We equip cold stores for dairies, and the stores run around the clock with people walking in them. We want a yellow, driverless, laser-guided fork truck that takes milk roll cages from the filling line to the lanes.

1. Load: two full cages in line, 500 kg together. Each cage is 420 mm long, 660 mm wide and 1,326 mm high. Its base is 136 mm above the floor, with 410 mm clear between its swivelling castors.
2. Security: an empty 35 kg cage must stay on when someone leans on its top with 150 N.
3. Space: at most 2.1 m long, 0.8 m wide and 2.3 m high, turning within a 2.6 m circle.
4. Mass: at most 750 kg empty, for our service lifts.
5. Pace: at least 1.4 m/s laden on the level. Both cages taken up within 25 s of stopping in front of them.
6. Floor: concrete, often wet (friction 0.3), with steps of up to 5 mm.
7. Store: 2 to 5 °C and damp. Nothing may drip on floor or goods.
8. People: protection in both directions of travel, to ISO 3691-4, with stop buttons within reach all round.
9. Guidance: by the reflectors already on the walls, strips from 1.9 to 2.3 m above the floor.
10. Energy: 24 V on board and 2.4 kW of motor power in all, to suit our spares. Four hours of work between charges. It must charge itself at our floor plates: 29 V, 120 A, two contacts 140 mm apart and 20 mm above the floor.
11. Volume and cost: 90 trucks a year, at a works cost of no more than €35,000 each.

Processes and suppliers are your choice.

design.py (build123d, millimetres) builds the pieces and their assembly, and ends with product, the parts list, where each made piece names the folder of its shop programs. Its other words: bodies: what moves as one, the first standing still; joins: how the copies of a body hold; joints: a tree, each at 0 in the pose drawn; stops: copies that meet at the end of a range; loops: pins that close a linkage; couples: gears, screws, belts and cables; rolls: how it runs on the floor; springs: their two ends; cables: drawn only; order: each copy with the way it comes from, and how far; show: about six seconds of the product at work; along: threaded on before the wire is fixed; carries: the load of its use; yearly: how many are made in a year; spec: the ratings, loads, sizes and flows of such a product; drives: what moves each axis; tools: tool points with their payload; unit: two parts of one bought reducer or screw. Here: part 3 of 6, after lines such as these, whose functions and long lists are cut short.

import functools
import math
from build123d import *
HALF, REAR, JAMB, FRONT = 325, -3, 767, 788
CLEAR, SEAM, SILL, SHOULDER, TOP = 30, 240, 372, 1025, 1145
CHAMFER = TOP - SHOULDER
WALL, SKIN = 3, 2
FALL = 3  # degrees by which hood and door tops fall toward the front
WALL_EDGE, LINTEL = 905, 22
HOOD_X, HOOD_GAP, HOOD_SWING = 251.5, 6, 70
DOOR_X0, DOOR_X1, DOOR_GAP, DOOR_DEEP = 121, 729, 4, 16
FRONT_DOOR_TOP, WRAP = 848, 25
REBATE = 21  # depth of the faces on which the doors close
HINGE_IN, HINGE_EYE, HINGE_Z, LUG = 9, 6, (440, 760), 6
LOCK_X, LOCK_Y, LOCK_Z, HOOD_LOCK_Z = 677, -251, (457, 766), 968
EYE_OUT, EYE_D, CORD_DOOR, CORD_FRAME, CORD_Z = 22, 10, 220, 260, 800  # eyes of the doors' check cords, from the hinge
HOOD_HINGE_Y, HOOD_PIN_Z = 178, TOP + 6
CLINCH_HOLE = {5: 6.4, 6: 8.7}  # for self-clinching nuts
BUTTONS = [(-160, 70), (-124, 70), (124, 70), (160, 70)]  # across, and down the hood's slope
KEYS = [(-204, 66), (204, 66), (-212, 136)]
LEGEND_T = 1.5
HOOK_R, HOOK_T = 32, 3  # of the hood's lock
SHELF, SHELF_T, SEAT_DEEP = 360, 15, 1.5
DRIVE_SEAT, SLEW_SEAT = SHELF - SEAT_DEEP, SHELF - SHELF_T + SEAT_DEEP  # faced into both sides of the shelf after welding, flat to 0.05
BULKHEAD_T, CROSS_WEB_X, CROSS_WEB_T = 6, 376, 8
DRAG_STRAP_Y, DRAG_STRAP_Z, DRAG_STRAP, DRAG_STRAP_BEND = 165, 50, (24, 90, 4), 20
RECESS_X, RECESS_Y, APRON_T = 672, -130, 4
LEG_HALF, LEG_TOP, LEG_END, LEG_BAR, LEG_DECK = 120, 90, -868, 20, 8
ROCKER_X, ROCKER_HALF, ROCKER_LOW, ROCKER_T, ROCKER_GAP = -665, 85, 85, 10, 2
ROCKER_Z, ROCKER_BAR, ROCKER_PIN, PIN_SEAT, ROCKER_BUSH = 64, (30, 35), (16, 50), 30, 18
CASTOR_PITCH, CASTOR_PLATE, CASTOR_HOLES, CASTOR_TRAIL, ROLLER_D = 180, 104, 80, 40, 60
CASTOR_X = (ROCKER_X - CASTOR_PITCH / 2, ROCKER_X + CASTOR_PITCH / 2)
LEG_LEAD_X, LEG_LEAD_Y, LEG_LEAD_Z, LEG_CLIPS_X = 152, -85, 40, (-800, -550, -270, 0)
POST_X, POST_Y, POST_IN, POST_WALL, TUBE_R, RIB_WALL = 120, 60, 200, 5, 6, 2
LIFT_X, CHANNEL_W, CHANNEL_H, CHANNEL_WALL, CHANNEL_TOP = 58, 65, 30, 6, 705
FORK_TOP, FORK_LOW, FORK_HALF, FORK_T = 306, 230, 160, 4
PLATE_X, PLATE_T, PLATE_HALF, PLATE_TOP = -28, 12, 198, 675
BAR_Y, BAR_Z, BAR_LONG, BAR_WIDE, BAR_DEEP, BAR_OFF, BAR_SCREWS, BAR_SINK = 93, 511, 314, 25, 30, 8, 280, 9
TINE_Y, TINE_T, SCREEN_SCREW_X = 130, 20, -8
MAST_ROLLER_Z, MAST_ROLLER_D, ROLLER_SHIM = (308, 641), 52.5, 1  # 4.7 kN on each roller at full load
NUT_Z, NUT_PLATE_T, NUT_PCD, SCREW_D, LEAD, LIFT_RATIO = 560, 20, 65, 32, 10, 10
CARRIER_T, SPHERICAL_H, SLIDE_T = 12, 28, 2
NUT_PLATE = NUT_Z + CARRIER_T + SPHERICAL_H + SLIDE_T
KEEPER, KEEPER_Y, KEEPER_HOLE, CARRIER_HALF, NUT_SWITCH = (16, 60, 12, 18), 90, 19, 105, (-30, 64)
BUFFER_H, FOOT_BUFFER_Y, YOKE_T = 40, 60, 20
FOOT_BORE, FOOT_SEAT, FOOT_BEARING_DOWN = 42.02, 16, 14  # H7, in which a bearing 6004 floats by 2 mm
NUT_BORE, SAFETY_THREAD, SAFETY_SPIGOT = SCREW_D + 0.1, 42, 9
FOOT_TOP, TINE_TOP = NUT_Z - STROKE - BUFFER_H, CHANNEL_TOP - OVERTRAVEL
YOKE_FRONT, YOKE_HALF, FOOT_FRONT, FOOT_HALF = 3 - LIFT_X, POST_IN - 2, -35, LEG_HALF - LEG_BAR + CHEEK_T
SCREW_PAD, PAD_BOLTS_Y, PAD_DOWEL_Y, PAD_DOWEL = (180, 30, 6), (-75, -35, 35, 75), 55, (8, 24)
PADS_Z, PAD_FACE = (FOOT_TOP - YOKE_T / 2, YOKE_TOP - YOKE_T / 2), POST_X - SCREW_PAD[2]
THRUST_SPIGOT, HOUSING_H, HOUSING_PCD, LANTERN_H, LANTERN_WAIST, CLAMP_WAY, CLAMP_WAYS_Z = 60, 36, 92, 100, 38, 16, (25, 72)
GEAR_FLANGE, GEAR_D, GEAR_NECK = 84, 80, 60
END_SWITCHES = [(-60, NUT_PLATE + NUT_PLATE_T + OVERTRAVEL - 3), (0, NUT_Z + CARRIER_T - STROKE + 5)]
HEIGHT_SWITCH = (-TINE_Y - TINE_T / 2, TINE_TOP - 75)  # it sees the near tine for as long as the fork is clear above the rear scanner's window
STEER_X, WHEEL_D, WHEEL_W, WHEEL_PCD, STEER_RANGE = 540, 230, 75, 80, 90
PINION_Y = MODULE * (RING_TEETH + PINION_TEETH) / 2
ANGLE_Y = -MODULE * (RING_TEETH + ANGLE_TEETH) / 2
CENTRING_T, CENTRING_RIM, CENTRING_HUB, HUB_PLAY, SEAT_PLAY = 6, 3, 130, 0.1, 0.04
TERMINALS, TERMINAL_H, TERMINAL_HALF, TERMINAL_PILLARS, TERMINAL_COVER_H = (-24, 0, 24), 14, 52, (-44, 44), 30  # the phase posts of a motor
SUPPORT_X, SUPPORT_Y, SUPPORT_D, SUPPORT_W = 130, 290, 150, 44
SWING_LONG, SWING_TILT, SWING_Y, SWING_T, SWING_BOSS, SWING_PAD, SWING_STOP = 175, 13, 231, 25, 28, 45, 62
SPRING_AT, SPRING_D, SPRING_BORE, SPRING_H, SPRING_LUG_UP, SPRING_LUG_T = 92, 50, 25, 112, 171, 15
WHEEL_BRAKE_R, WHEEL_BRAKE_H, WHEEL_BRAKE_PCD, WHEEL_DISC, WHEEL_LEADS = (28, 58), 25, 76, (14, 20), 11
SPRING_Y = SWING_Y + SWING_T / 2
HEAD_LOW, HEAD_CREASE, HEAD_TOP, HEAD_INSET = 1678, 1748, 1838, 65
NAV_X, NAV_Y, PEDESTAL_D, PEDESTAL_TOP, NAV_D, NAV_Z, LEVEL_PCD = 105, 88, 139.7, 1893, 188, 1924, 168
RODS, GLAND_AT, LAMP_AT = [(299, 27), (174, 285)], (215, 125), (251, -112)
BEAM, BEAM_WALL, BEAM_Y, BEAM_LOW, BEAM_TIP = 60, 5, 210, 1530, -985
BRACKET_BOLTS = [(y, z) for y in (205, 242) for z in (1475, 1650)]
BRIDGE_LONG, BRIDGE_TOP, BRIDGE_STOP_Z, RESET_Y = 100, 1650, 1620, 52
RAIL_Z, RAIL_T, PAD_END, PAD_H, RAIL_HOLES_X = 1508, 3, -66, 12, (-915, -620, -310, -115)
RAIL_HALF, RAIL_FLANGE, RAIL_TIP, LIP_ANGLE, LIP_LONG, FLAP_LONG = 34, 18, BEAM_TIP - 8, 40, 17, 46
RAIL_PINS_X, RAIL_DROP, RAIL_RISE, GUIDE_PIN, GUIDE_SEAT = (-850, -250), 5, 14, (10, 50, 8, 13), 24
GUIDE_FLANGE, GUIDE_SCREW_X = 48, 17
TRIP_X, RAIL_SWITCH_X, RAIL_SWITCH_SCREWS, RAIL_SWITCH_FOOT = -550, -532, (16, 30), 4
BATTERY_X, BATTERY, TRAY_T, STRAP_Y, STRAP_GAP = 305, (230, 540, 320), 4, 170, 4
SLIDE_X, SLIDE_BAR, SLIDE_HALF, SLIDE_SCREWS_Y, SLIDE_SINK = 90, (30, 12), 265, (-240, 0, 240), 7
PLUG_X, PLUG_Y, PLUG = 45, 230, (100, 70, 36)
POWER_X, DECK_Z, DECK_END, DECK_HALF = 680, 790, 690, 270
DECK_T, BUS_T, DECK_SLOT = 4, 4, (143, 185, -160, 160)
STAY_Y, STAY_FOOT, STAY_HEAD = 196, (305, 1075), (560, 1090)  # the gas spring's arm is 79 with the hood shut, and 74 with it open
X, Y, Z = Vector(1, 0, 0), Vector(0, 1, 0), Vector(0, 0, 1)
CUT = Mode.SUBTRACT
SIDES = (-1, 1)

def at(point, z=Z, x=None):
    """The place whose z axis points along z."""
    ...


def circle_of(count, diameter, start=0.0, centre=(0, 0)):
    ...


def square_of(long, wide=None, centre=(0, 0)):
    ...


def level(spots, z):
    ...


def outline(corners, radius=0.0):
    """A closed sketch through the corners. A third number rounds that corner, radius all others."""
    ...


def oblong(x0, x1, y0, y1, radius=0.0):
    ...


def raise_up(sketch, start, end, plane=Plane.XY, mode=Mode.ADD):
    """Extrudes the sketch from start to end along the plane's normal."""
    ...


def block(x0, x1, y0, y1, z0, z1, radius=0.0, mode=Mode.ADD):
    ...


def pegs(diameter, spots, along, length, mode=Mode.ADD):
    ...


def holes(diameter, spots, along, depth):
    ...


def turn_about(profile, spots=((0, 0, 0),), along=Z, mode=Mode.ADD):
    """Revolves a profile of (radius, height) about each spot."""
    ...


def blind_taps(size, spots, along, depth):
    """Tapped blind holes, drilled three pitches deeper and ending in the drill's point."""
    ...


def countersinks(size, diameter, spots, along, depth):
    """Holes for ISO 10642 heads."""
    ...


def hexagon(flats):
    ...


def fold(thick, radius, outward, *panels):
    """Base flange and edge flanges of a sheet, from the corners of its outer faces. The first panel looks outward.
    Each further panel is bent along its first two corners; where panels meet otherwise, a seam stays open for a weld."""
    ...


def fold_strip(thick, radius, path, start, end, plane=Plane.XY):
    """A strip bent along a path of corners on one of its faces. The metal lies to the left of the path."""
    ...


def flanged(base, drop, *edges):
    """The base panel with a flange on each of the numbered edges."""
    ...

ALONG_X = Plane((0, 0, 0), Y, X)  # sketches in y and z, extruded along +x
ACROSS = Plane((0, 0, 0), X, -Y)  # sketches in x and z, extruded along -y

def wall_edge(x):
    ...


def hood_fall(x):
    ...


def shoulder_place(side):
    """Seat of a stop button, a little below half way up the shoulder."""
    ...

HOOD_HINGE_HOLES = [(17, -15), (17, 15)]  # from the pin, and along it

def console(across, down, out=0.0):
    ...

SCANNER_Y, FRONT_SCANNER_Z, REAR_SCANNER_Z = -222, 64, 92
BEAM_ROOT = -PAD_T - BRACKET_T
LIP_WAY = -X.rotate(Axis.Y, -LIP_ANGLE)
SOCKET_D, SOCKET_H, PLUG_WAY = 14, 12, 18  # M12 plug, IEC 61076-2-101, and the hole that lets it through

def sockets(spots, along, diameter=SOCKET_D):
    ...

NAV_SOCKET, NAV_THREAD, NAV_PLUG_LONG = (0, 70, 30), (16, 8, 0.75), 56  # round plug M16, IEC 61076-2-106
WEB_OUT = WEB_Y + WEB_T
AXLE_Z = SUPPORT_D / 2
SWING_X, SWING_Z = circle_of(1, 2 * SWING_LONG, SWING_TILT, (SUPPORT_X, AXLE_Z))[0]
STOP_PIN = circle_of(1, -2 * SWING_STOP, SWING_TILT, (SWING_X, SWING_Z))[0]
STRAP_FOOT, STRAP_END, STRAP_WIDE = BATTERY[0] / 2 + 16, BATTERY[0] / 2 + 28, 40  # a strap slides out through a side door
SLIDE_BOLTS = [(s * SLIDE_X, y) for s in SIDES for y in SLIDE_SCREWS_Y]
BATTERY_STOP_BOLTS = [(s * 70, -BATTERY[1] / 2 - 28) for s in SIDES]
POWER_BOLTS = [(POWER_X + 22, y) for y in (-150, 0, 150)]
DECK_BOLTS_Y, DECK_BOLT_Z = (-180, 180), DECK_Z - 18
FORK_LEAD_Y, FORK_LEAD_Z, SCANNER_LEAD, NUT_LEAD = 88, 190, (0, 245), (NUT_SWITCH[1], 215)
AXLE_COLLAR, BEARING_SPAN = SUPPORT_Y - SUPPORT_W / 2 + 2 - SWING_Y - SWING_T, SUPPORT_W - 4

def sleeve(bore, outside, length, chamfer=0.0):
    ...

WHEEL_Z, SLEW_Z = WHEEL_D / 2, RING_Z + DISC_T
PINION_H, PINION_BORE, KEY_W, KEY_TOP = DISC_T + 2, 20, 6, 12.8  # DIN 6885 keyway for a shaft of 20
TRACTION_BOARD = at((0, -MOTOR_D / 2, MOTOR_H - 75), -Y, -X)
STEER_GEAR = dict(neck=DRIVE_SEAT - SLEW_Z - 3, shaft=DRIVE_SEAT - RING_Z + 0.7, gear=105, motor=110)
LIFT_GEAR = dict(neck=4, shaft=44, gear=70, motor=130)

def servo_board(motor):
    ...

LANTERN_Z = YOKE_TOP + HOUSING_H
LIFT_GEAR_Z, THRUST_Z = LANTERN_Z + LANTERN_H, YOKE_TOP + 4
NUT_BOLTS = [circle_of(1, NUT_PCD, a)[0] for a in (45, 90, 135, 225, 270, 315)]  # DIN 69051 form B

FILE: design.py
def make_nut_carrier():
    """Its long edge lies along the carriage plate, and keeps the nut from turning."""
    with BuildPart() as plate:
        block(PLATE_X + PLATE_T - LIFT_X + 0.8, 42, -CARRIER_HALF, CARRIER_HALF, 0, CARRIER_T, 5)
        holes(50.5, [(0, 0, 0)], Z, CARRIER_T)
        holes(8, level(NUT_BOLTS, 0), Z, CARRIER_T)
        holes(KEEPER[2], [(0, s * KEEPER_Y, 0) for s in SIDES], Z, CARRIER_T)
        holes(12.5, [(*NUT_SWITCH, 0)], Z, CARRIER_T)
    return plate.part


def spherical_washer(upper):
    """DIN 6319: the domed washer C, or the seat D that rocks on it."""
    with BuildPart() as washer:
        turn_about([(25.2, 0), (46, 0), (46, SPHERICAL_H), (25.2, SPHERICAL_H)])
        with Locations((0, 0, -45)):
            Sphere(67, mode=CUT if upper else Mode.INTERSECT)
        if upper:
            holes(56, [(0, 0, 0)], Z, SPHERICAL_H)
    return washer.part


def make_bar_spacer():
    return sleeve(8.5, 20, BAR_OFF, 0.5)


ROLLER_GAP = POST_IN - CHANNEL_WALL - TINE_Y - TINE_T - ROLLER_SHIM  # from the shim to the channel's web; shims are chosen for 0.2 of play


def make_mast_roller_stud():
    """Combined roller: the small roller in the stud's face runs on the channel's web."""
    end = ROLLER_GAP - 0.2
    with BuildPart() as stud:
        turn_about([(0, -TINE_T - 18), (7, -TINE_T - 18), (8, -TINE_T - 17), (8, 0), (20, 0), (20, end - 21), (15, end - 21), (15, end - 3.8), (19, end - 3.8), (19, end - 2), (10, end - 2), (8, end), (0, end)])
    return stud.part


def make_mast_roller():
    with BuildPart() as roller:
        turn_about([(15.03, 0), (MAST_ROLLER_D / 2, 0, 2), (MAST_ROLLER_D / 2, 17, 2), (15.03, 17)])
    return roller.part


def pad_holes(z):
    """In the milled back edge of yoke or foot: taps for the bolts, and a dowel's hole H7 that places the bore across."""
    back, r = PAD_FACE - LIFT_X, PAD_DOWEL[0] / 2
    blind_taps(10, [(back, y, z) for y in PAD_BOLTS_Y], -X, 23)
    turn_about([(0, 0), (r, 0), (r, 15), (r - 0.15, 15), (0, 15 + 0.6 * (r - 0.15))], [(back, PAD_DOWEL_Y, z)], -X, CUT)


def make_screw_yoke():
    """Lies on the channels' milled tops. Its bore and the foot's are equally far from their back edges, so the screw's bearings are in line to 0.1."""
    r = THRUST_SPIGOT / 2
    with BuildPart() as yoke:
        block(YOKE_FRONT, PAD_FACE - LIFT_X, -YOKE_HALF, YOKE_HALF, 0, YOKE_T)
        turn_about([(0, 0), (r, 0), (r, YOKE_T - 0.5), (r + 0.5, YOKE_T), (0, YOKE_T)], mode=CUT)
        holes(6, level(circle_of(4, HOUSING_PCD), 0), Z, YOKE_T)
        pad_holes(YOKE_T / 2)
    return yoke.part


def make_screw_foot():
    """The screw hangs from its top, so the bearing at its foot only guides it. A wave washer keeps its balls rolling.
    It lies on both leg cheeks, which take a blow on its buffers straight to the leg."""
    with BuildPart() as foot:
        block(FOOT_FRONT, PAD_FACE - LIFT_X, -FOOT_HALF, FOOT_HALF, -YOKE_T, 0)
        turn_about([(0, 0), (FOOT_BORE / 2 + 1, 0), (FOOT_BORE / 2, -1), (FOOT_BORE / 2, -FOOT_SEAT), (18, -FOOT_SEAT), (18, -YOKE_T), (0, -YOKE_T)], mode=CUT)
        holes(8, [(0, s * FOOT_BUFFER_Y, 0) for s in SIDES], -Z, YOKE_T)
        pad_holes(-YOKE_T / 2)
    return foot.part


def make_thrust_housing():
    """Seat for a pair of bearings 7205."""
    r = (THRUST_SPIGOT - SEAT_PLAY) / 2
    with BuildPart() as housing:
        turn_about([(23, -5), (r - 1, -5), (r, -4), (r, 0), (54, 0), (55, 1), (55, HOUSING_H - 1), (54, HOUSING_H), (26.5, HOUSING_H), (26, HOUSING_H - 0.5), (26, 4), (23, 4)])
        holes(6.6, level(circle_of(4, HOUSING_PCD), 0), Z, HOUSING_H)
    return housing.part


def make_lantern():
    """Its spigot closes the thrust bearing, and its bore centres the gear."""
    bore, top = GEAR_NECK / 2 + 0.03, LANTERN_H
    with BuildPart() as lantern:
        turn_about([(22.5, -2), (25.45, -2), (25.95, -1.5), (25.95, 0), (54, 0), (55, 1), (55, 10), (LANTERN_WAIST, 10), (LANTERN_WAIST, top - 12), (55, top - 12), (55, top - 1), (54, top),
                    (bore + 0.5, top), (bore, top - 0.5), (bore, 10), (22.5, 10)])
        holes(6.6, level(circle_of(4, HOUSING_PCD), 0), Z, 10)
        holes(11, level(circle_of(4, HOUSING_PCD), top), -Z, 12)
        holes(6, level(circle_of(4, HOUSING_PCD, 45), top), -Z, 12)
        holes(CLAMP_WAY, [(-LANTERN_WAIST - 2, 0, z) for z in CLAMP_WAYS_Z], X, 14)  # for the coupling's clamp screws
    return lantern.part


SCREW_END = LANTERN_Z + 42


def make_ball_screw():
    r, foot, seat = SCREW_D / 2, FOOT_TOP - FOOT_BEARING_DOWN + 12, THRUST_Z
    with BuildPart() as screw:
        turn_about([(0, foot - 15), (9, foot - 15), (10, foot - 14), (10, foot), (12.5, foot), (12.5, foot + 5), (r, foot + 5), (r, seat), (12.5, seat), (12.5, seat + 42),
                    (9.99, seat + 42), (9.99, SCREW_END - 1), (9, SCREW_END), (0, SCREW_END)])
        block(0, KEY_TOP - 0.6, 0.01 - KEY_W / 2, KEY_W / 2 - 0.01, SCREW_END - 25, SCREW_END - 3)  # key DIN 6885, 6 x 6
    return screw.part


def make_ball_nut():
    with BuildPart() as nut:
        turn_about([(NUT_BORE / 2, SAFETY_SPIGOT - 13), (SAFETY_THREAD / 2, SAFETY_SPIGOT - 13), (SAFETY_THREAD / 2, -14), (40, -14), (40, 0), (25, 0), (25, 69), (24, 70), (NUT_BORE / 2, 70)])
        holes(9, level(NUT_BOLTS, 0), -Z, 14)
        for s in SIDES:
            block(s * 31, s * 45, -45, 45, -14, 0, mode=CUT)
    return nut.part


def make_safety_nut():
    """Screwed into the ball nut's flange. It runs clear of the screw, and takes the load if the balls fail."""
    with BuildPart() as nut:
        turn_about([(NUT_BORE / 2, -18), (23, -18), (24, -17), (24, 0), (SAFETY_THREAD / 2, 0), (SAFETY_THREAD / 2, SAFETY_SPIGOT), (NUT_BORE / 2, SAFETY_SPIGOT)])
    return nut.part


def make_bearing_nut():
    with BuildPart() as nut:
        add(sleeve(25, 39, 10.5, 0.5))
        with PolarLocations(19.5, 4):
            Box(5, 5, 21, mode=CUT)
    return nut.part


def make_coupling():
    with BuildPart() as coupling:
        turn_about([(10, 0), (27, 0), (27, 28), (25, 28), (25, 46), (27, 46), (27, 74), (10, 74)])
        block(0, KEY_TOP, -KEY_W / 2, KEY_W / 2, 0, 74, mode=CUT)
    return coupling.part


def make_buffer():
    with BuildPart() as buffer:
        turn_about([(0, -18), (4, -18), (4, 0), (15, 0), (15, BUFFER_H, 3), (0, BUFFER_H)])
    return buffer.part


def barrel_switch(long=42):
    with BuildPart() as switch:
        pegs(12, [(0, 0, 0)], Z, long)
    return switch.part


def make_cage_sensor():
    with BuildPart() as sensor:
        block(-16, 16, -30, 30, -8, 0, 3)
        pegs(19, [(0, 0, 0)], Z, FORK_T - 1)
        holes(4, [(0, s * 22, 0) for s in SIDES], -Z, 8)
    return sensor.part


# ---------------------------------------------------------------- hold-down rails

RAIL_GAP = BEAM_LOW - RAIL_Z - RAIL_T
RAIL_SPRING = dict(wire=1.8, outer=18, active_coils=8, free_length=57, fitted_length=37)  # 54 N on the cage, 92 N at the stop
GUIDE_CUP = (RAIL_SPRING["outer"] + 1, RAIL_SPRING["fitted_length"] - RAIL_RISE)


def make_rail_spring():
    return sleeve(RAIL_SPRING["outer"] - 2 * RAIL_SPRING["wire"], RAIL_SPRING["outer"], RAIL_SPRING["fitted_length"])


def make_rail_switch():
    """Stands in the beam, and looks sideways at the trip pin's head from 2 mm. It is on only while the rail hangs down, and the lift rises only while both are on.
    So a cage, a broken lead and a lost supply all end the lift, with 14 mm of the rail's travel left."""
    with BuildPart() as switch:
        block(-10, 38, -13, 13, -RAIL_SWITCH_FOOT, 0, 3)
        pegs(16, [(0, 0, 0)], Z, GUIDE_PIN[1] - RAIL_GAP + 1)
        countersinks(4, 4.5, [(x, 0, -RAIL_SWITCH_FOOT) for x in RAIL_SWITCH_SCREWS], Z, RAIL_SWITCH_FOOT)
    return switch.part


def make_guide_bush():
    """A cup for the spring, 0.09 tight in a reamed hole. Two screws hold its flange to the beam and carry the hanging rail; that flange is the rail's upper stop."""
    r, low, top = GUIDE_SEAT / 2 + 0.045, RAIL_RISE - RAIL_GAP, GUIDE_PIN[1] - RAIL_DROP - RAIL_GAP
    with BuildPart() as bush:
        turn_about([(5.1, low), (GUIDE_FLANGE / 2, low), (GUIDE_FLANGE / 2, 0), (r, 0), (r, top - 1), (r - 1, top), (5.1, top)])
        holes(GUIDE_CUP[0], [(0, 0, low)], Z, GUIDE_CUP[1])
        countersinks(4, 4.5, [(s * GUIDE_SCREW_X, 0, low) for s in SIDES], Z, -low)
    return bush.part


# ---------------------------------------------------------------- hinges, locks and stay

REBATE_Z0, REBATE_LONG = SILL + 6, 460


def make_door_rebate():
    """Inside the wall at y = 0, and reaching over the opening toward +x"""
    deep = REBATE - WALL
    with BuildPart() as strip:
        fold_strip(WALL, WALL, [(-26, 0), (-2, 0), (-2, deep), (39, deep)], -REBATE_LONG / 2, REBATE_LONG / 2)
    return strip.part


LINTEL_BAR = 34


def make_lintel_bar():
    """Stiffens the wall over a side door, and takes the door's check cord. It starts at the hinge"""
    with BuildPart() as bar:
        block(-8, DOOR_X1 - DOOR_X0, -LINTEL_BAR / 2, LINTEL_BAR / 2, 0, LUG)
        holes(EYE_D, [(CORD_FRAME, 0, 0)], Z, LUG)
    return bar.part


def eye_tab(eye):
    """Welded on at y = 0"""
    half = eye / 2 + 6
    with BuildPart() as tab:
        raise_up(outline([(-half - 4, 0), (half + 4, 0), (half, EYE_OUT + half, half - 2), (-half, EYE_OUT + half, half - 2)]), 0, WALL)
        holes(eye, [(0, EYE_OUT, 0)], Z, WALL)
    return tab.part


def make_eye_tab():
    return eye_tab(EYE_D)


def make_cable_eye():
    return eye_tab(PLUG_WAY)


def make_frame_lug():
    """Hinge eye on the frame: x runs along the door, y into the body"""
    r, foot = HINGE_EYE, REBATE - HINGE_IN
    with BuildPart() as lug:
        raise_up(outline([(-r, -r, r - 0.5), (24, -r, 3), (24, foot), (13, foot), (13, r), (-r, r, r - 0.5)]), -LUG / 2, LUG / 2)
        holes(6, [(0, 0, -LUG / 2)], Z, LUG)
    return lug.part


def make_door_lug():
    """Hinge eye in the door's corner"""
    r = HINGE_IN - SKIN
    with BuildPart() as lug:
        raise_up(outline([(-r, -r, 3), (30, -r), (30, 0), (10, r), (-r, r)]), -LUG / 2, LUG / 2)
        holes(6.3, [(0, 0, -LUG / 2)], Z, LUG)
    return lug.part


DOOR_SWING = round(135 - math.degrees(math.asin(HINGE_EYE / ((HINGE_IN - SKIN) * math.sqrt(2)))), 1)


def make_hinge_pin():
    with BuildPart() as pin:
        turn_about([(0, -12), (2.5, -12), (3, -11), (3, 0), (5.2, 0), (5.2, 1), (3, 3.4), (0, 3.6)])
    return pin.part


def make_door_seal():
    """At the closing edge only: squeezed from 26 to 19, it keeps the cams tight."""
    with BuildPart() as seal:
        raise_up(outline([(-6, 0), (6, 0), (6, REBATE - SKIN, 4), (-6, REBATE - SKIN, 4)]), -215, 215)
    return seal.part


def hood_seal(long):
    """Lies on the top edge of a wall whose outside is at y = 0. Its bulb is squeezed from 8 to 6."""
    with BuildPart() as seal:
        raise_up(outline([(0.5, 0), (WALL, 0), (WALL, -10), (6, -10), (6, HOOD_GAP, 2), (0.5, HOOD_GAP)]), -long / 2, long / 2, ALONG_X)
    return seal.part


def make_front_seal():
    return hood_seal(2 * HALF - 20)


def make_side_seal():
    return hood_seal(JAMB - HOOD_X - 20)


def make_gutter_seal():
    """Under the gap between saddle and hood. Its lip presses on the hood, and its trough spills over the side walls"""
    edge, spill = HOOD_X - 1.5, wall_edge(HOOD_X) + 1

    def arch(deep, low):
        y, z, cut = HALF - deep, TOP - deep, CHAMFER - deep * (2 - math.sqrt(2))
        return outline([(-y, low, 0), (y, low, 0), (y, z - cut), (y - cut, z), (cut - y, z), (-y, z - cut)], WALL)

    band = lambda deep, low: arch(deep, low) - arch(12, low - 1)
    with BuildPart() as seal:
        raise_up(band(WALL, spill - 10), edge - 10, edge + 10, ALONG_X)
        raise_up(band(SKIN, spill), edge + 7, edge + 10, ALONG_X)
        raise_up(arch(0, spill) - arch(10, spill - 1), edge, edge + 7, ALONG_X, CUT)
    return seal.part


def top_seal(long, high):
    """Hangs over a door, whose top flange squeezes it by 1"""
    with BuildPart() as seal:
        raise_up(outline([(-4, 0), (-4, -high, 2), (4, -high, 2), (4, 0)]), -long / 2, long / 2, ALONG_X)
    return seal.part


CAM_DEEP = REBATE + WALL


def make_lock_barrel():
    with BuildPart() as barrel:
        turn_about([(6, -20), (11, -20), (11, 0), (14, 0), (14, 2), (11, 5), (8.5, 5), (8.5, -2), (6, -2)])
    return barrel.part


def make_lock_spindle():
    """Quarter-turn lock with a 7 mm square for its key."""
    with BuildPart() as spindle:
        turn_about([(0, -CAM_DEEP), (8, -CAM_DEEP), (8, -20.05), (5.95, -20.05), (5.95, -2), (8.3, -2), (8.3, -1), (0, -1)])
        block(-3.5, 3.5, -3.5, 3.5, -1, 5)
        block(-4, 4, -4, 4, -CAM_DEEP - 2.8, -CAM_DEEP)
        holes(5, [(0, 0, -CAM_DEEP - 3)], Z, 10)
    return spindle.part


def make_lock_cam():
    with BuildPart() as cam:
        block(-10, 45, -9, 9, -3, 0, 6)
        block(-4.05, 4.05, -4.05, 4.05, -3, 0, mode=CUT)
    return cam.part


def make_hood_hook():
    """Hangs from the lock's square. Its throat is an arc about the spindle, so no pull on the hood can turn it"""
    with BuildSketch() as shape:
        Circle(HOOK_R + 10)
        add(outline([(-12, -16), (HOOK_R + 10, -16), (HOOK_R + 10, 12), (-12, 12)], 6), mode=Mode.INTERSECT)
        add(Circle(HOOK_R, mode=Mode.PRIVATE) & oblong(14, HOOK_R, -LUG / 2, 20), mode=CUT)
        add(outline([(HOOK_R - 4, 4), (HOOK_R + 2, 13), (HOOK_R - 4, 13)]), mode=CUT)  # the lead-in draws the hood down on its seal
        Rectangle(8.2, 8.2, mode=CUT)
    with BuildPart() as hook:
        raise_up(shape.sketch, -HOOK_T, 0)
    return hook.part


def make_hood_keeper():
    """Stands on the front rail, with its beak plumb under the lock's spindle"""
    cam, foot, beak = FRONT - CAM_DEEP, FRONT_DOOR_TOP + WALL, HOOD_LOCK_Z - math.sqrt(HOOK_R**2 - (LUG / 2) ** 2)
    with BuildPart() as keeper:
        extrude(outline([(cam - 10, foot, 0), (FRONT - 8, foot, 0), (FRONT - 8, foot + 30), (cam - 8, foot + 55), (cam - 8, beak, 0), (cam + 4, beak, 0), (cam + 4, beak + 12), (cam - 26, beak + 12), (cam - 26, foot + 45)], 3), LUG, Z)
    return keeper.part


def hinge_leaf(moving):
    """About the pin along y; the fixed leaf lies toward -x."""
    way, low = (1 if moving else -1), TOP - HOOD_PIN_Z
    with BuildPart() as leaf:
        block(way * 6.5, way * 26, -30, 30, low, low + 5, 3)
        for y0, y1 in [(-14.9, 14.9)] if moving else [(-30, -15), (15, 30)]:
            block(0, way * 10, y0, y1, low + 0.5, low + 5)
            pegs(11, [(0, y0, 0)], Y, y1 - y0)
        pegs(5.1 if moving else 5, [(0, -30, 0)], Y, 60, CUT if moving else Mode.ADD)
        holes(5.5, [(way * u, v, low) for u, v in HOOD_HINGE_HOLES], Z, 5)
    return leaf.part


def stay_head(angle):
    x, z, a = STAY_HEAD[0] - HOOD_X, STAY_HEAD[1] - HOOD_PIN_Z, math.radians(angle)
    return Vector(HOOD_X + x * math.cos(a) - z * math.sin(a), STAY_Y, HOOD_PIN_Z + x * math.sin(a) + z * math.cos(a))


STAY_BASE = Vector(STAY_FOOT[0], STAY_Y, STAY_FOOT[1])
STAY_SHUT, STAY_OPEN = ((stay_head(a) - STAY_BASE).length for a in (0, HOOD_SWING))
STAY_TUBE = STAY_SHUT - 30


def stay_eye(z):
    pegs(16, [(0, -9.8, z)], Y, 19.6)
    holes(8.1, [(0, -9.8, z)], Y, 19.6)


def make_stay_tube():
    with BuildPart() as tube:
        turn_about([(0, 5), (4, 5), (4, 14), (9, 14), (9, STAY_TUBE), (4.05, STAY_TUBE), (4.05, STAY_TUBE - 20), (7.5, STAY_TUBE - 20), (7.5, 20), (0, 20)])
        stay_eye(0)
    return tube.part


def make_stay_rod():
    piston = STAY_TUBE - 20 - (STAY_OPEN - STAY_SHUT)
    with BuildPart() as rod:
        turn_about([(0, piston - 12), (7.45, piston - 12), (7.45, piston), (4, piston), (4, STAY_SHUT - 5), (0, STAY_SHUT - 5)])
        stay_eye(STAY_SHUT)
    return rod.part


def make_stay_foot_lug():
    x, z = STAY_FOOT
    with BuildPart() as lug:
        extrude(outline([(POST_X, z - 25), (x + 16, z - 16, 12), (x + 16, z + 16, 12), (POST_X, z + 45)]), LUG, Z)
        holes(6, [(x, z, 0)], Z, LUG)
    return lug.part


def make_stay_head_lug():
    x, z = STAY_HEAD
    roof = lambda u: (u, TOP - hood_fall(u) - SKIN / math.cos(math.radians(FALL)))
    with BuildPart() as lug:
        extrude(outline([roof(x - 30), (x - 14, z - 14, 10), (x + 14, z - 14, 10), roof(x + 30)]), LUG, Z)
        holes(6, [(x, z, 0)], Z, LUG)
    return lug.part


# ---------------------------------------------------------------- electrics

BATTERY_Z = SHELF + TRAY_T + SLIDE_BAR[1]  # 4 over the door's sill
BATTERY_TOP = BATTERY_Z + BATTERY[2]
BATTERY_POLES = dict(plus=-PLUG_Y - 22, aux=-PLUG_Y, minus=22 - PLUG_Y, charge_plus=PLUG_Y - 22, data=PLUG_Y, charge_minus=PLUG_Y + 22)
CONTROLLERS = [(-150, 180), (30, 120), (180, 120)]  # place across and width: traction, steering, lift
CONTROLLER_Z, BUS_Z, BUS_X = 570, (625, 585), POWER_X + 65
PHASES_Y, PHASE_Z, SIGNALS_Y, SERVO_FUSE_Z = (-35, 0, 35), 520, (-20, 0, 20), 550  # on each controller
LUG_LONG, LUG_PALM, LUG_D = 35, 3, 12  # DIN 46235, for 35 mm2
LARGE_LUG, SMALL_LUG = (LUG_LONG, 17, LUG_D), (27, 11, 7)  # length, palm and barrel; the small one is for 10 mm2
PILLARS, PILLAR_H = [(y, 555) for y in (-45, 105)], 85
DECK_TOP = DECK_Z + DECK_T
DECK_FRONT_BOLTS = [(POWER_X - 22, s * 230) for s in SIDES]
# On the deck: centre, and the size of each unit's foot
FUSE, MAIN_CONTACTOR, CHARGE_CONTACTOR = ((260, -205), (120, 44)), ((480, -205), (70, 96)), ((380, -205), (70, 96))
CHARGE_FUSE, CONTROL_FUSE = ((260, -145), FUSE[1]), ((430, -131), (90, 36))
LOGIC_FUSE = ((590, -92), CONTROL_FUSE[1])
CONVERTER, HORN = ((585, -185), (110, 130)), ((480, 215), (70, 70))
COMPUTER, SAFETY = ((290, 20), (150, 250)), ((455, 20), (110, 250))
BOARD_AT, BOARD, BOARD_POST = (605, 60), (110, 190), 10
BOARD_HOLES = square_of(BOARD[0] - 10, BOARD[1] - 10) + [(s * (BOARD[0] / 2 - 5), 0) for s in SIDES]

BOARD_ROWS, BOARD_WAYS = (-44, 44), (-72, -48, -20, 20, 46, 72)
BOARD_PLUGS = {name: (x, y) for x, names in zip(BOARD_ROWS, ("computer safety control near_marker far_marker lamp", "supply charge horn upper lower cages"))
               for name, y in zip(names.split(), BOARD_WAYS)}
BOARD_COVER, COVER_H, COVER_FEET, ENTRY = (130, 210), 48, square_of(50, 232), (16, 170)


def feet(size):
    return square_of(size[0] - 16, size[1] - 16)


DECK_SCREWS = [(x + u, y + v) for (x, y), size in (FUSE, CHARGE_FUSE, CONTROL_FUSE, LOGIC_FUSE, MAIN_CONTACTOR, CHARGE_CONTACTOR, CONVERTER, HORN, COMPUTER, SAFETY) for u, v in feet(size)]
BOARD_COVER_SCREWS = [(BOARD_AT[0] + u, BOARD_AT[1] + v) for u, v in COVER_FEET]
CONTROLLER_SCREWS = [(y + u, CONTROLLER_Z + v) for y, wide in CONTROLLERS for u, v in feet((wide, 184))]


def make_battery_tray():
    """Its lips guide the battery and stop it at the far end. Toward the near door it is open."""
    lip, far, side, guide = BATTERY[0] / 2 + TRAY_T + 1, BATTERY[1] / 2 + TRAY_T + 1, BATTERY[0] / 2 - 7, STRAP_Y - 30
    half = [(side, -SLIDE_HALF), (side, -guide), (lip, -guide), (lip, guide), (side, guide), (side, far)]
    with BuildPart() as tray:
        fold(TRAY_T, TRAY_T, -Z, *flanged(level(half + [(-x, y) for x, y in half[::-1]], 0), Z * 36, 2, 5, 8))
        block(-65, 65, -200, 200, 0, TRAY_T, 20, CUT)
        holes(6.6, level(SLIDE_BOLTS, 0), Z, TRAY_T)
    return tray.part


def make_slide_strip():
    """The battery slides on two of these with a pull of 150 N."""
    (wide, high), spots = SLIDE_BAR, [(0, y, 0) for y in SLIDE_SCREWS_Y]
    with BuildPart() as strip:
        block(-wide / 2, wide / 2, -SLIDE_HALF, SLIDE_HALF, -high, 0)
        holes(5.5, spots, -Z, high)
        holes(10, spots, -Z, SLIDE_SINK)
    return strip.part


def make_battery_stop():
    face = -BATTERY[1] / 2 - 1
    with BuildPart() as stop:
        fold_strip(TRAY_T, TRAY_T, [(face - 42, 0), (face, 0), (face, 36)], -90, 90, ALONG_X)
        holes(9, level(BATTERY_STOP_BOLTS, 0), Z, TRAY_T)
    return stop.part


def make_battery():
    """With a bow handle at its near end, and a socket for each plug on its top."""
    top, end = BATTERY[2], -BATTERY[1] / 2
    with BuildPart() as battery:
        raise_up(oblong(-BATTERY[0] / 2, BATTERY[0] / 2, 0, top, 5), end, -end, ACROSS)
        raise_up(oblong(-60, 60, end - 42, end + 20, 15) - oblong(-50, 50, end - 32, end + 30, 5), 100, 120)
        for s in SIDES:
            block(PLUG_X, PLUG_X + 60, s * PLUG_Y - PLUG[1] / 2, s * PLUG_Y + PLUG[1] / 2, top, top + PLUG[2])
            holes(16, [(PLUG_X, s * PLUG_Y + k * 18, top + PLUG[2] / 2) for k in SIDES], X, 26)
    return battery.part


def make_battery_plug():
    long, wide, high = PLUG
    with BuildPart() as plug:
        raise_up(oblong(-wide / 2, wide / 2, 1 - high / 2, high / 2 - 1, 6), -long, 0, ALONG_X)
        pegs(16, [(0, s * 18, 0) for s in SIDES], X, 24)
    return plug.part


def make_battery_strap():
    x, foot, high = BATTERY[0] / 2 + WALL + 0.5, STRAP_END, BATTERY_TOP + STRAP_GAP - SHELF + WALL
    with BuildPart() as strap:
        fold_strip(WALL, WALL, [(foot, WALL), (x, WALL), (x, high), (-x, high), (-x, WALL), (-foot, WALL)], -STRAP_WIDE / 2, STRAP_WIDE / 2, ACROSS)
        holes(9, [(s * STRAP_FOOT, 0, 0) for s in SIDES], Z, WALL)
    return strap.part


def make_battery_pad():
    """Squeezed from 6 to 4 between strap and battery."""
    with BuildPart() as pad:
        block(-20, 20, -20, 20, -STRAP_GAP, 0)
    return pad.part


def make_power_plate():
    with BuildPart() as plate:
        path = [(POWER_X - 40, DECK_Z - DECK_T), (POWER_X - DECK_T, DECK_Z - DECK_T), (POWER_X - DECK_T, SHELF), (POWER_X + 36, SHELF)]
        fold_strip(DECK_T, DECK_T + 1, path, -252, 252, ACROSS)
        for y0, y1 in ((-232, -75), (-45, 232)):
            raise_up(oblong(y0, y1, SHELF + 28, SHELF + 110, 12), POWER_X - DECK_T, POWER_X, ALONG_X, CUT)
        holes(6.6, level(POWER_BOLTS, SHELF), Z, DECK_T)
        holes(CLINCH_HOLE[6], level(DECK_FRONT_BOLTS, DECK_Z - DECK_T), Z, DECK_T)
        holes(CLINCH_HOLE[5], [(POWER_X, y, z) for y, z in CONTROLLER_SCREWS + PILLARS], -X, DECK_T)
    return plate.part


def make_control_deck():
    x0 = POST_X + BULKHEAD_T
    top = level([(x0, -DECK_HALF), (DECK_END, -DECK_HALF), (DECK_END, DECK_HALF), (x0, DECK_HALF)], DECK_TOP)
    with BuildPart() as deck:
        fold(DECK_T, DECK_T + 1, Z, *flanged(top, Z * -36, 0, 2, 3))
        block(*DECK_SLOT, DECK_Z, DECK_TOP, 12, CUT)
        holes(CLINCH_HOLE[5], level(DECK_SCREWS + BOARD_COVER_SCREWS, DECK_Z), Z, DECK_T)
        holes(6.6, level(DECK_FRONT_BOLTS, DECK_Z), Z, DECK_T)
        holes(4.2, [(BOARD_AT[0] + u, BOARD_AT[1] + v, DECK_Z) for u, v in BOARD_HOLES], Z, DECK_T)  # for self-clinching stand-offs M3
        holes(6.6, [(x0, y, DECK_BOLT_Z) for y in DECK_BOLTS_Y], X, DECK_T)
    return deck.part


def make_slot_edging():
    x0, x1, y0, y1 = DECK_SLOT
    grown = lambda by: oblong(x0 - by, x1 + by, y0 - by, y1 + by, 12 + by)
    with BuildPart() as edging:
        for by, start, end in ((0.8, -1.5, 0), (0, 0, DECK_T), (3, DECK_T, DECK_T + 1.5)):
            raise_up(grown(by), start, end)
        raise_up(grown(-2), -1.5, DECK_T + 1.5, mode=CUT)
    return edging.part


def footed_box(size, high):
    """A unit's case on a foot with four screw holes."""
    block(-size[0] / 2, size[0] / 2, -size[1] / 2, size[1] / 2, 0, 4, 4)
    along_x = size[0] > 1.5 * size[1]
    x, y = size[0] / 2 - 16 * along_x, size[1] / 2 - 16 * (not along_x)
    block(-x, x, -y, y, 4, high, 4)
    holes(5.5, level(feet(size), 0), Z, 4)


def controller_posts():
    """Plus and minus under the bus bars, then the three phases."""
    return level([(0, z - CONTROLLER_Z) for z in BUS_Z] + [(y, PHASE_Z - CONTROLLER_Z) for y in PHASES_Y], BUS_X - POWER_X)


def controller(wide, fused=False):
    """Below are the sockets for encoder and brakes. On top are three for CAN and torque-off, and two power-coded ones for the logic feed."""
    with BuildPart() as unit:
        footed_box((wide, 184), 55)
        pegs(18, controller_posts(), -Z, BUS_X - POWER_X - 55)
        holes(6, controller_posts(), -Z, 12)
        sockets([(x, -76, 28) for x in SIGNALS_Y], -Y)
        sockets([(x, 76, 28) for x in PHASES_Y] + [(s * 17, 76, 46) for s in SIDES], Y)
        if fused:
            add(Pos(0, SERVO_FUSE_Z - CONTROLLER_Z, 55) * make_servo_fuse(), mode=CUT)
    return unit.part


def make_servo_fuse():
    """ISO 8820-3 type E. It lies between a servo controller's plus post and its bridge."""
    with BuildPart(mode=Mode.PRIVATE) as fuse:
        block(-14.5, 14.5, -4.5, 4.5, 0, 21, 2)
        for s in SIDES:
            block(s * 4, s * 12, -0.4, 0.4, -12, 0)
    return fuse.part


def make_bus_bar():
    with BuildPart() as bar:
        block(CONTROLLERS[0][0] - 12, CONTROLLERS[-1][0] + 12, -10, 10, 0, BUS_T, 3)
        holes(6.6, [(y, 0, 0) for y, _ in CONTROLLERS], Z, BUS_T)
    return bar.part


def cable_lug(long, palm, barrel):
    """Crimped on its cable, which leaves toward -x."""
    with BuildPart() as lug:
        block(-16, 9, -palm / 2, palm / 2, 0, LUG_PALM, 3)
        pegs(barrel, [(-long, 0, barrel / 2 + 0.5)], X, long - 12)
        holes(6.4, [(0, 0, 0)], Z, LUG_PALM)
    return lug.part


def make_cover_pillar():
    with BuildPart() as pillar:
        extrude(hexagon(10), PILLAR_H, Z)
        pegs(5, [(0, 0, 0)], -Z, 8)
        holes(5, [(0, 0, PILLAR_H)], -Z, 10)
    return pillar.part


def make_bus_cover():
    with BuildPart() as cover:
        block(-200, 230, PHASE_Z - LUG_LONG - 5, BUS_Z[0] + 16, 0, SKIN, 5)
        holes(5.5, level(PILLARS, 0), Z, SKIN)
    return cover.part


def fuse_holder(size, stud):
    with BuildPart() as holder:
        footed_box(size, 34)
        pegs(stud, [(s * size[0] / 4, 0, 34) for s in SIDES], Z, SOCKET_H)
    return holder.part


def make_contactor():
    with BuildPart() as contactor:
        footed_box(MAIN_CONTACTOR[1], 30)
        pegs(60, [(0, 0, 30)], Z, 32)
        pegs(18, [(s * 17, 0, 62) for s in SIDES], Z, SOCKET_H)
        pegs(10, [(0, 21, 62)], Z, SOCKET_H)
    return contactor.part


def make_converter():
    with BuildPart() as converter:
        footed_box(CONVERTER[1], 46)
        sockets([(x, 0, 46) for x in (-35, 0, 35)], Z)
    return converter.part


def make_horn():
    with BuildPart() as horn:
        footed_box(HORN[1], 40)
        sockets([(0, 0, 40)], Z)
    return horn.part


def ports(names):
    """Two rows of sockets, by name."""
    names = names.split()
    rows = (len(names) + 1) // 2
    return {name: (60 * (k // rows) - 30, 24 * (k % rows - (rows - 1) / 2)) for k, name in enumerate(names)}


COMPUTER_PORTS = ports("patch camera battery rod_1 rod_2 navigation supply drives link control display spare")
SAFETY_PORTS = {**ports("near_stop near_rail tip_edge rear_scanner height link bridge_stop reset far_stop coil front_scanner near_edge steering wheel_brakes supply torque_off far_edge far_rail"),
                "near_wheel": (0, -84), "nut": (0, 60), "far_wheel": (0, 84)}


def make_computer():
    with BuildPart() as unit:
        footed_box(COMPUTER[1], 56)
        sockets(level(COMPUTER_PORTS.values(), 56), Z)
    return unit.part


def make_safety_controller():
    with BuildPart() as unit:
        footed_box(SAFETY[1], 56)
        sockets(level(SAFETY_PORTS.values(), 56), Z)
    return unit.part


def make_distribution_board():
    with BuildPart() as board:
        block(-BOARD[0] / 2, BOARD[0] / 2, -BOARD[1] / 2, BOARD[1] / 2, 0, 1.6)
        holes(3.2, level(BOARD_HOLES, 0), Z, 1.6)
    return board.part


def entry_slot(grown=0.0):
    return oblong(-ENTRY[0] / 2 - grown, ENTRY[0] / 2 + grown, -ENTRY[1] / 2 - grown, ENTRY[1] / 2 + grown, 4 + grown)


def make_board_cover():
    """Keeps drips and spray from the board."""
    wide, long = BOARD_COVER[0] / 2, BOARD_COVER[1] / 2
    box = flanged(level([(-wide, -long), (wide, -long), (wide, long), (-wide, long)], COVER_H), Z * (SKIN - COVER_H), 0, 1, 2, 3)
    with BuildPart() as cover:
        fold(SKIN, SKIN, Z, *box, flanged(box[1], Y * -20, 2)[1], flanged(box[3], Y * 20, 2)[1])
        holes(5.5, level(COVER_FEET, 0), Z, SKIN)
        for x in BOARD_ROWS:
            raise_up(Pos(x, 0) * entry_slot(), COVER_H - SKIN, COVER_H, mode=CUT)
    return cover.part


def make_entry_strip():
    """Split along its row of holes, and closed round the leads once their plugs are through the slot."""
    with BuildPart() as strip:
        for by, start, end in ((0.8, -SKIN - 1.5, -SKIN), (0, -SKIN, 0), (3, 0, 3)):
            raise_up(entry_slot(by), start, end)
        holes(6.1, [(0, y, 3) for y in BOARD_WAYS], -Z, 10)
    return strip.part


ISOLATOR_POLES = [(0, -20), (0, 20), (22, 0), (-22, 0)]


def make_isolator():
    """Hangs on its knob's barrel, and clamps the panel."""
    with BuildPart() as switch:
        block(-34, 34, -38, 38, -70, 0, 8)
        holes(22, [(0, 0, 0)], -Z, 30)
        pegs(18, level(ISOLATOR_POLES[:2], -70), -Z, SOCKET_H)
        pegs(10, level(ISOLATOR_POLES[2:], -70), -Z, SOCKET_H)
    return switch.part


# ---------------------------------------------------------------- standard parts

CAP_HEADS = {3: 5.5, 4: 7, 5: 8.5, 6: 10, 8: 13, 10: 16}
BUTTON_HEADS = {5: (9.5, 2.75), 6: (10.5, 3.3), 8: (14, 4.4), 10: (17.5, 5.5)}
HEXAGONS = {4: (7, 2.8, 3.2), 5: (8, 3.5, 4.7), 8: (13, 5.3, 6.8), 10: (16, 6.4, 8.4), 12: (18, 7.5, 10.8), 16: (24, 10, 14.8)}  # flats, head, nut
SHOULDER_HEADS = {8: (13, 5.5), 10: (16, 7), 16: (24, 11)}
KEY_SIZES = {3: 2.5, 4: 2.5, 5: 3, 6: 4, 8: 5, 10: 6}


@functools.cache
def screw(standard, size, length):
    r = size / 2
    shank = [(0, -length), (r - 0.5, -length), (r, 0.5 - length)]
    with BuildPart() as part:
        if standard == "ISO4017":
            turn_about([*shank, (r, 0), (0, 0)])
            extrude(hexagon(HEXAGONS[size][0]), HEXAGONS[size][1], Z)
        else:
            if standard == "ISO4762":
                head = [(r, 0), (CAP_HEADS[size] / 2, 0), (CAP_HEADS[size] / 2, 0.9 * size), (CAP_HEADS[size] / 2 - 0.1 * size, size)]
            elif standard == "ISO7380":
                wide, high = BUTTON_HEADS[size]
                head = [(r, 0), (wide / 2, 0), (wide / 2, 0.15 * high), (0.43 * wide, 0.45 * high), (0.2 * wide, high)]
            else:
                head = [(r, -0.62 * size), (1.12 * size, 0)]
            top = head[-1][1]
            turn_about([*shank, *head, (0, top)])
            raise_up(hexagon(KEY_SIZES[size]), top - 0.4 * size, top, mode=CUT)
    return part.part


def shoulder_screw(diameter, length, size, thread):
    """ISO 7379, with its shoulder's end on z = 0."""
    r, (wide, high) = diameter / 2 - 0.02, SHOULDER_HEADS[diameter]
    with BuildPart() as part:
        turn_about([(0, -thread), (size / 2, -thread), (size / 2, 0), (r, 0), (r, length), (wide / 2, length), (wide / 2, length + high), (0, length + high)])
        raise_up(hexagon(diameter / 2), length + 0.3 * diameter, length + diameter, mode=CUT)
    return part.part


@functools.cache
def nut(size, flats=None, high=None, insert=0):
    flats, high = flats or HEXAGONS[size][0], high or HEXAGONS[size][2]
    with BuildPart() as part:
        extrude(hexagon(flats), high, Z)
        if insert:
            turn_about([(0, high), (0.47 * flats, high), (0.4 * flats, high + insert), (0, high + insert)])
        holes(size, [(0, 0, 0)], Z, high + insert)
    return part.part


def dowel(diameter, length):
    r = diameter / 2
    with BuildPart() as part:
        turn_about([(0, 0), (r - 1, 0), (r, 1), (r, length - 1), (r - 1, length), (0, length)])
    return part.part


def cable_bush(hole, wall, bore):
    """A rubber grommet, or without a bore a plug. Its flange lies on z = 0, and its barb catches behind the wall."""
    r = hole / 2
    with BuildPart() as part:
        turn_about([(bore / 2, -wall - 2), (r - 0.6, -wall - 2), (r + 0.8, -wall - 0.4), (r + 0.8, -wall), (r, -wall), (r, 0), (r + 2, 0), (r + 2, 1.5), (bore / 2, 1.5)])
    return part.part


CLIP_UP = 4


def make_cable_clip():
    """Grips a cable of 5 that runs along x."""
    with BuildPart() as clip:
        block(-9.5, 9.5, -9.5, 9.5, 0, 1.2, 2)
        raise_up(outline([(-4, 1.2), (4, 1.2), (4, 2 * CLIP_UP, 3), (-4, 2 * CLIP_UP, 3)]), -4, 4, ALONG_X)
        holes(5.1, [(-4, 0, CLIP_UP)], X, 8)
    return clip.part


def clinch_nut(size):
    (body, high), r = {5: (4.35, 2), 6: (5.5, 4)}[size], CLINCH_HOLE[size] / 2
    with BuildPart() as part:
        turn_about([(size / 2, -0.9), (r, -0.9), (r, 0), (body, 0), (body, high), (size / 2, high)])
    return part.part


def make_gland():
    with BuildPart() as part:
        turn_about([(3.2, -8), (8, -8), (8, 0), (7.6, 0), (7.6, 5.5), (10.6, 5.5), (10.6, 19), (7.6, 25), (3.2, 25)])
        extrude(hexagon(19), 3.5, Z)
        holes(6.4, [(0, 0, 0)], Z, 4)
    return part.part


# ---------------------------------------------------------------- places

STEER, LIFT, PINION = Pos(STEER_X, 0, 0), Pos(LIFT_X, 0, 0), Pos(STEER_X, PINION_Y, 0)
WHEEL = at((STEER_X, 0, WHEEL_Z), Y)
MOTOR, ANGLE = Pos(STEER_X, 0, DRIVE_SEAT), Pos(STEER_X, ANGLE_Y, DRIVE_SEAT)
STEER_MOTOR_Z, LIFT_MOTOR_Z = DRIVE_SEAT + STEER_GEAR["gear"], LIFT_GEAR_Z + LIFT_GEAR["gear"]
STEER_MOTOR, LIFT_MOTOR = PINION * Pos(0, 0, STEER_MOTOR_Z), LIFT * Pos(0, 0, LIFT_MOTOR_Z)
LIFT_BRAKE = LIFT_MOTOR * Pos(0, 0, LIFT_GEAR["motor"]) * Rot(0, 0, 90)
MOTOR_BOARDS = [MOTOR * TRACTION_BOARD, STEER_MOTOR * servo_board(STEER_GEAR["motor"]), LIFT_MOTOR * servo_board(LIFT_GEAR["motor"])]
MOTOR_POSTS = [sorted((p * Pos(0, v, TERMINAL_H) for v in TERMINALS), key=lambda post: post.position.Z) for p in MOTOR_BOARDS]
PHASE_POSTS = [[at((BUS_X, y + u, PHASE_Z), X, Z) for u in PHASES_Y] for y, _ in CONTROLLERS]
SCANNERS = [Pos(RECESS_X, SCANNER_Y, FRONT_SCANNER_Z), Pos(POST_X, 0, REAR_SCANNER_Z) * Rot(0, 0, 180)]
CASTORS = [Pos(x, 0, ROCKER_LOW) for x in CASTOR_X]
ROCKER, ROCKER_ENDS = Pos(ROCKER_X, 0, ROCKER_LOW), [at((ROCKER_X, 0, ROCKER_Z), Y * s) for s in SIDES]
ROLLERS = [at((x - CASTOR_TRAIL, s * 19, ROLLER_D / 2), Y * s) for x in CASTOR_X for s in SIDES]
MAST_STUDS = [at((LIFT_X, s * (TINE_Y + TINE_T + ROLLER_SHIM), z), Y * s) for s in SIDES for z in MAST_ROLLER_Z]
SWING = Pos(SWING_X, 0, SWING_Z) * Rot(0, -SWING_TILT, 0)
PIVOTS = [at((SWING_X, s * WEB_OUT, SWING_Z), Y * s) for s in SIDES]
SWING_STOPS = [at((STOP_PIN[0], s * WEB_OUT, STOP_PIN[1]), Y * s) for s in SIDES]
AXLES = [at((SUPPORT_X, s * (SWING_Y + SWING_T), AXLE_Z), Y * s) for s in SIDES]
WHEEL_BRAKES = [at(p.position, Y * s, Plane(SWING).x_dir) for s, p in zip(SIDES, AXLES)]
SUPPORT_BEARINGS = [p * Pos(0, 0, AXLE_COLLAR + z) for p in AXLES for z in (0, BEARING_SPAN - 12)]
SPRINGS = [SWING * Pos(-SPRING_AT, s * SPRING_Y, SWING_BOSS) for s in SIDES]
RAIL_PINS = [Pos(x, s * BEAM_Y, RAIL_Z + RAIL_T) for s in SIDES for x in RAIL_PINS_X]
TRIP_PINS = [Pos(TRIP_X, s * BEAM_Y, RAIL_Z + RAIL_T) for s in SIDES]
FLAPS = [at((RAIL_TIP, s * BEAM_Y, RAIL_Z), LIP_WAY.cross(Y), LIP_WAY) for s in SIDES]
NAV_PLUG = Vector(NAV_X, NAV_Y, NAV_Z) + NAV_SOCKET
LEVELLERS = [Pos(x, y, 0) for x, y in circle_of(3, LEVEL_PCD, 0, (NAV_X, NAV_Y))]
SWITCH_OUT = (13, 14, 20)  # set by their nuts to 2 mm from the edge of nut plate, spherical washer or tine
SWITCH_SEATS = [at((POST_X, y, z), X) for y, z in (*END_SWITCHES, HEIGHT_SWITCH)]
SWITCHES = [p * Pos(0, 0, -out) for p, out in zip(SWITCH_SEATS, SWITCH_OUT)]
NUT_SWITCH_SEAT, NUT_SWITCH_FACE, NUT_SWITCH_LONG = LIFT * Pos(*NUT_SWITCH, NUT_Z), NUT_PLATE - 2 - NUT_Z, 50
RAIL_SWITCHES = [Pos(RAIL_SWITCH_X, s * BEAM_Y, BEAM_LOW) for s in SIDES]
STOP_BUTTONS = [shoulder_place(-1), shoulder_place(1), at((BEAM_TIP - WALL, 0, BRIDGE_STOP_Z), -X)]
PUSH_BUTTONS = [*[console(*spot, LEGEND_T) for spot in BUTTONS], at((BEAM_TIP - WALL, RESET_Y, BRIDGE_STOP_Z), -X)]
KEY_SWITCHES = [*[console(*spot, LEGEND_T) for spot in KEYS[:2]], console(*KEYS[2])]
CONSOLE_SEATS = [console(*spot) for spot in BUTTONS + KEYS]
ANTENNAS = [Pos(x, y, HEAD_TOP) for x, y in RODS]
LAMP = at((*LAMP_AT, HEAD_LOW - WALL), -Z)
DOORS = {"near door": ((DOOR_X0 + DOOR_GAP + HINGE_IN, HINGE_IN - HALF), X, Y),  # hinge line, the way along the door, the way into the body
         "far door": ((DOOR_X0 + DOOR_GAP + HINGE_IN, HALF - HINGE_IN), X, -Y),
         "front door": ((FRONT - HINGE_IN, HALF - HINGE_IN), -Y, -X)}
HINGES = [((*line, z), along.cross(inward), along) for line, along, inward in DOORS.values() for z in HINGE_Z]
LOCKS = [*[(door, at((LOCK_X, s * HALF, z), Y * s, X)) for door, s in (("near door", -1), ("far door", 1)) for z in LOCK_Z],
         *[("front door", at((FRONT, LOCK_Y, z), X, -Y)) for z in LOCK_Z], ("hood", at((FRONT, 0, HOOD_LOCK_Z), X, -Z))]
REBATES = [Pos(x, s * (HALF - WALL), REBATE_Z0 + REBATE_LONG / 2) * Rot(90 + 90 * s, 180 * (x == DOOR_X1), 0) for s in SIDES for x in (DOOR_X0, DOOR_X1)]
SEAL_Z, SIDE_SEAL_X = REBATE_Z0 + REBATE_LONG / 2, (HOOD_X + JAMB) / 2
DOOR_SEALS = [*[Pos(DOOR_X1 - 21, s * (HALF - REBATE), SEAL_Z) * Rot(0, 0, 90 - 90 * s) for s in SIDES], Pos(JAMB, 17 - HALF, SEAL_Z) * Rot(0, 0, -90)]
STAY_WAY = (stay_head(0) - STAY_BASE).normalized()
STAY = at(STAY_BASE, STAY_WAY, Y.cross(STAY_WAY))
STAY_PINS = [at((STAY_FOOT[0], STAY_Y + 10, STAY_FOOT[1]), -Y), at((STAY_HEAD[0], STAY_Y - 10, STAY_HEAD[1]), Y)]
ARM_WASHERS = [at((BEAM_ROOT, s * y, z), -X) for s in SIDES for y, z in BRACKET_BOLTS]
DRAG_STRAPS = [at((CROSS_WEB_X, s * DRAG_STRAP_Y, DRAG_STRAP_Z), -X, -Y) for s in SIDES]
LINTELS = [Pos(x, y + inward.Y * (WALL + LINTEL_BAR / 2 - HINGE_IN), wall_edge(x) - LINTEL + 1) * Rot(0, FALL, 0) for (x, y), _, inward in list(DOORS.values())[:2]]
DOOR_EYES = [at(Vector(*line, CORD_Z) + along * CORD_DOOR - inward * (HINGE_IN - SKIN), Z, inward.cross(Z)) for line, along, inward in DOORS.values()]
RAIL_EYE = at((JAMB + 1, HALF - HINGE_IN - CORD_FRAME, FRONT_DOOR_TOP), Z, Y)
LOOP_Y = 70  # where the display's cable passes the hood's hinge
UNDER_HOOD = Pos(HOOD_X, LOOP_Y, TOP) * Rot(0, FALL, 0) * Pos(0, 0, -SKIN)
LOOP_EYES = [at((HOOD_X - 20, LOOP_Y, TOP - WALL), X, -Y), UNDER_HOOD * at((100, 0, 0), X, -Y)]
FORK_LANE = 108  # the sensors' lead passes beside the rocker
FORK_CLIPS = [at((x, y, FORK_TOP - FORK_T), -Z) for x, y in ((-800, FORK_LANE), (-520, FORK_LANE), (-245, 0), (-75, FORK_LEAD_Y))]
LEG_CLIPS = [at((x, LEG_BAR - LEG_HALF, LEG_LEAD_Z), Y) for x in LEG_CLIPS_X]
NUT_CLIPS = [at((PLATE_X + PLATE_T, NUT_SWITCH[1], z), X, Z) for z in (490, 340)]
ARM_CLIPS = [p * Pos(82, s * WHEEL_LEADS, 0) for p in WHEEL_BRAKES for s in SIDES]
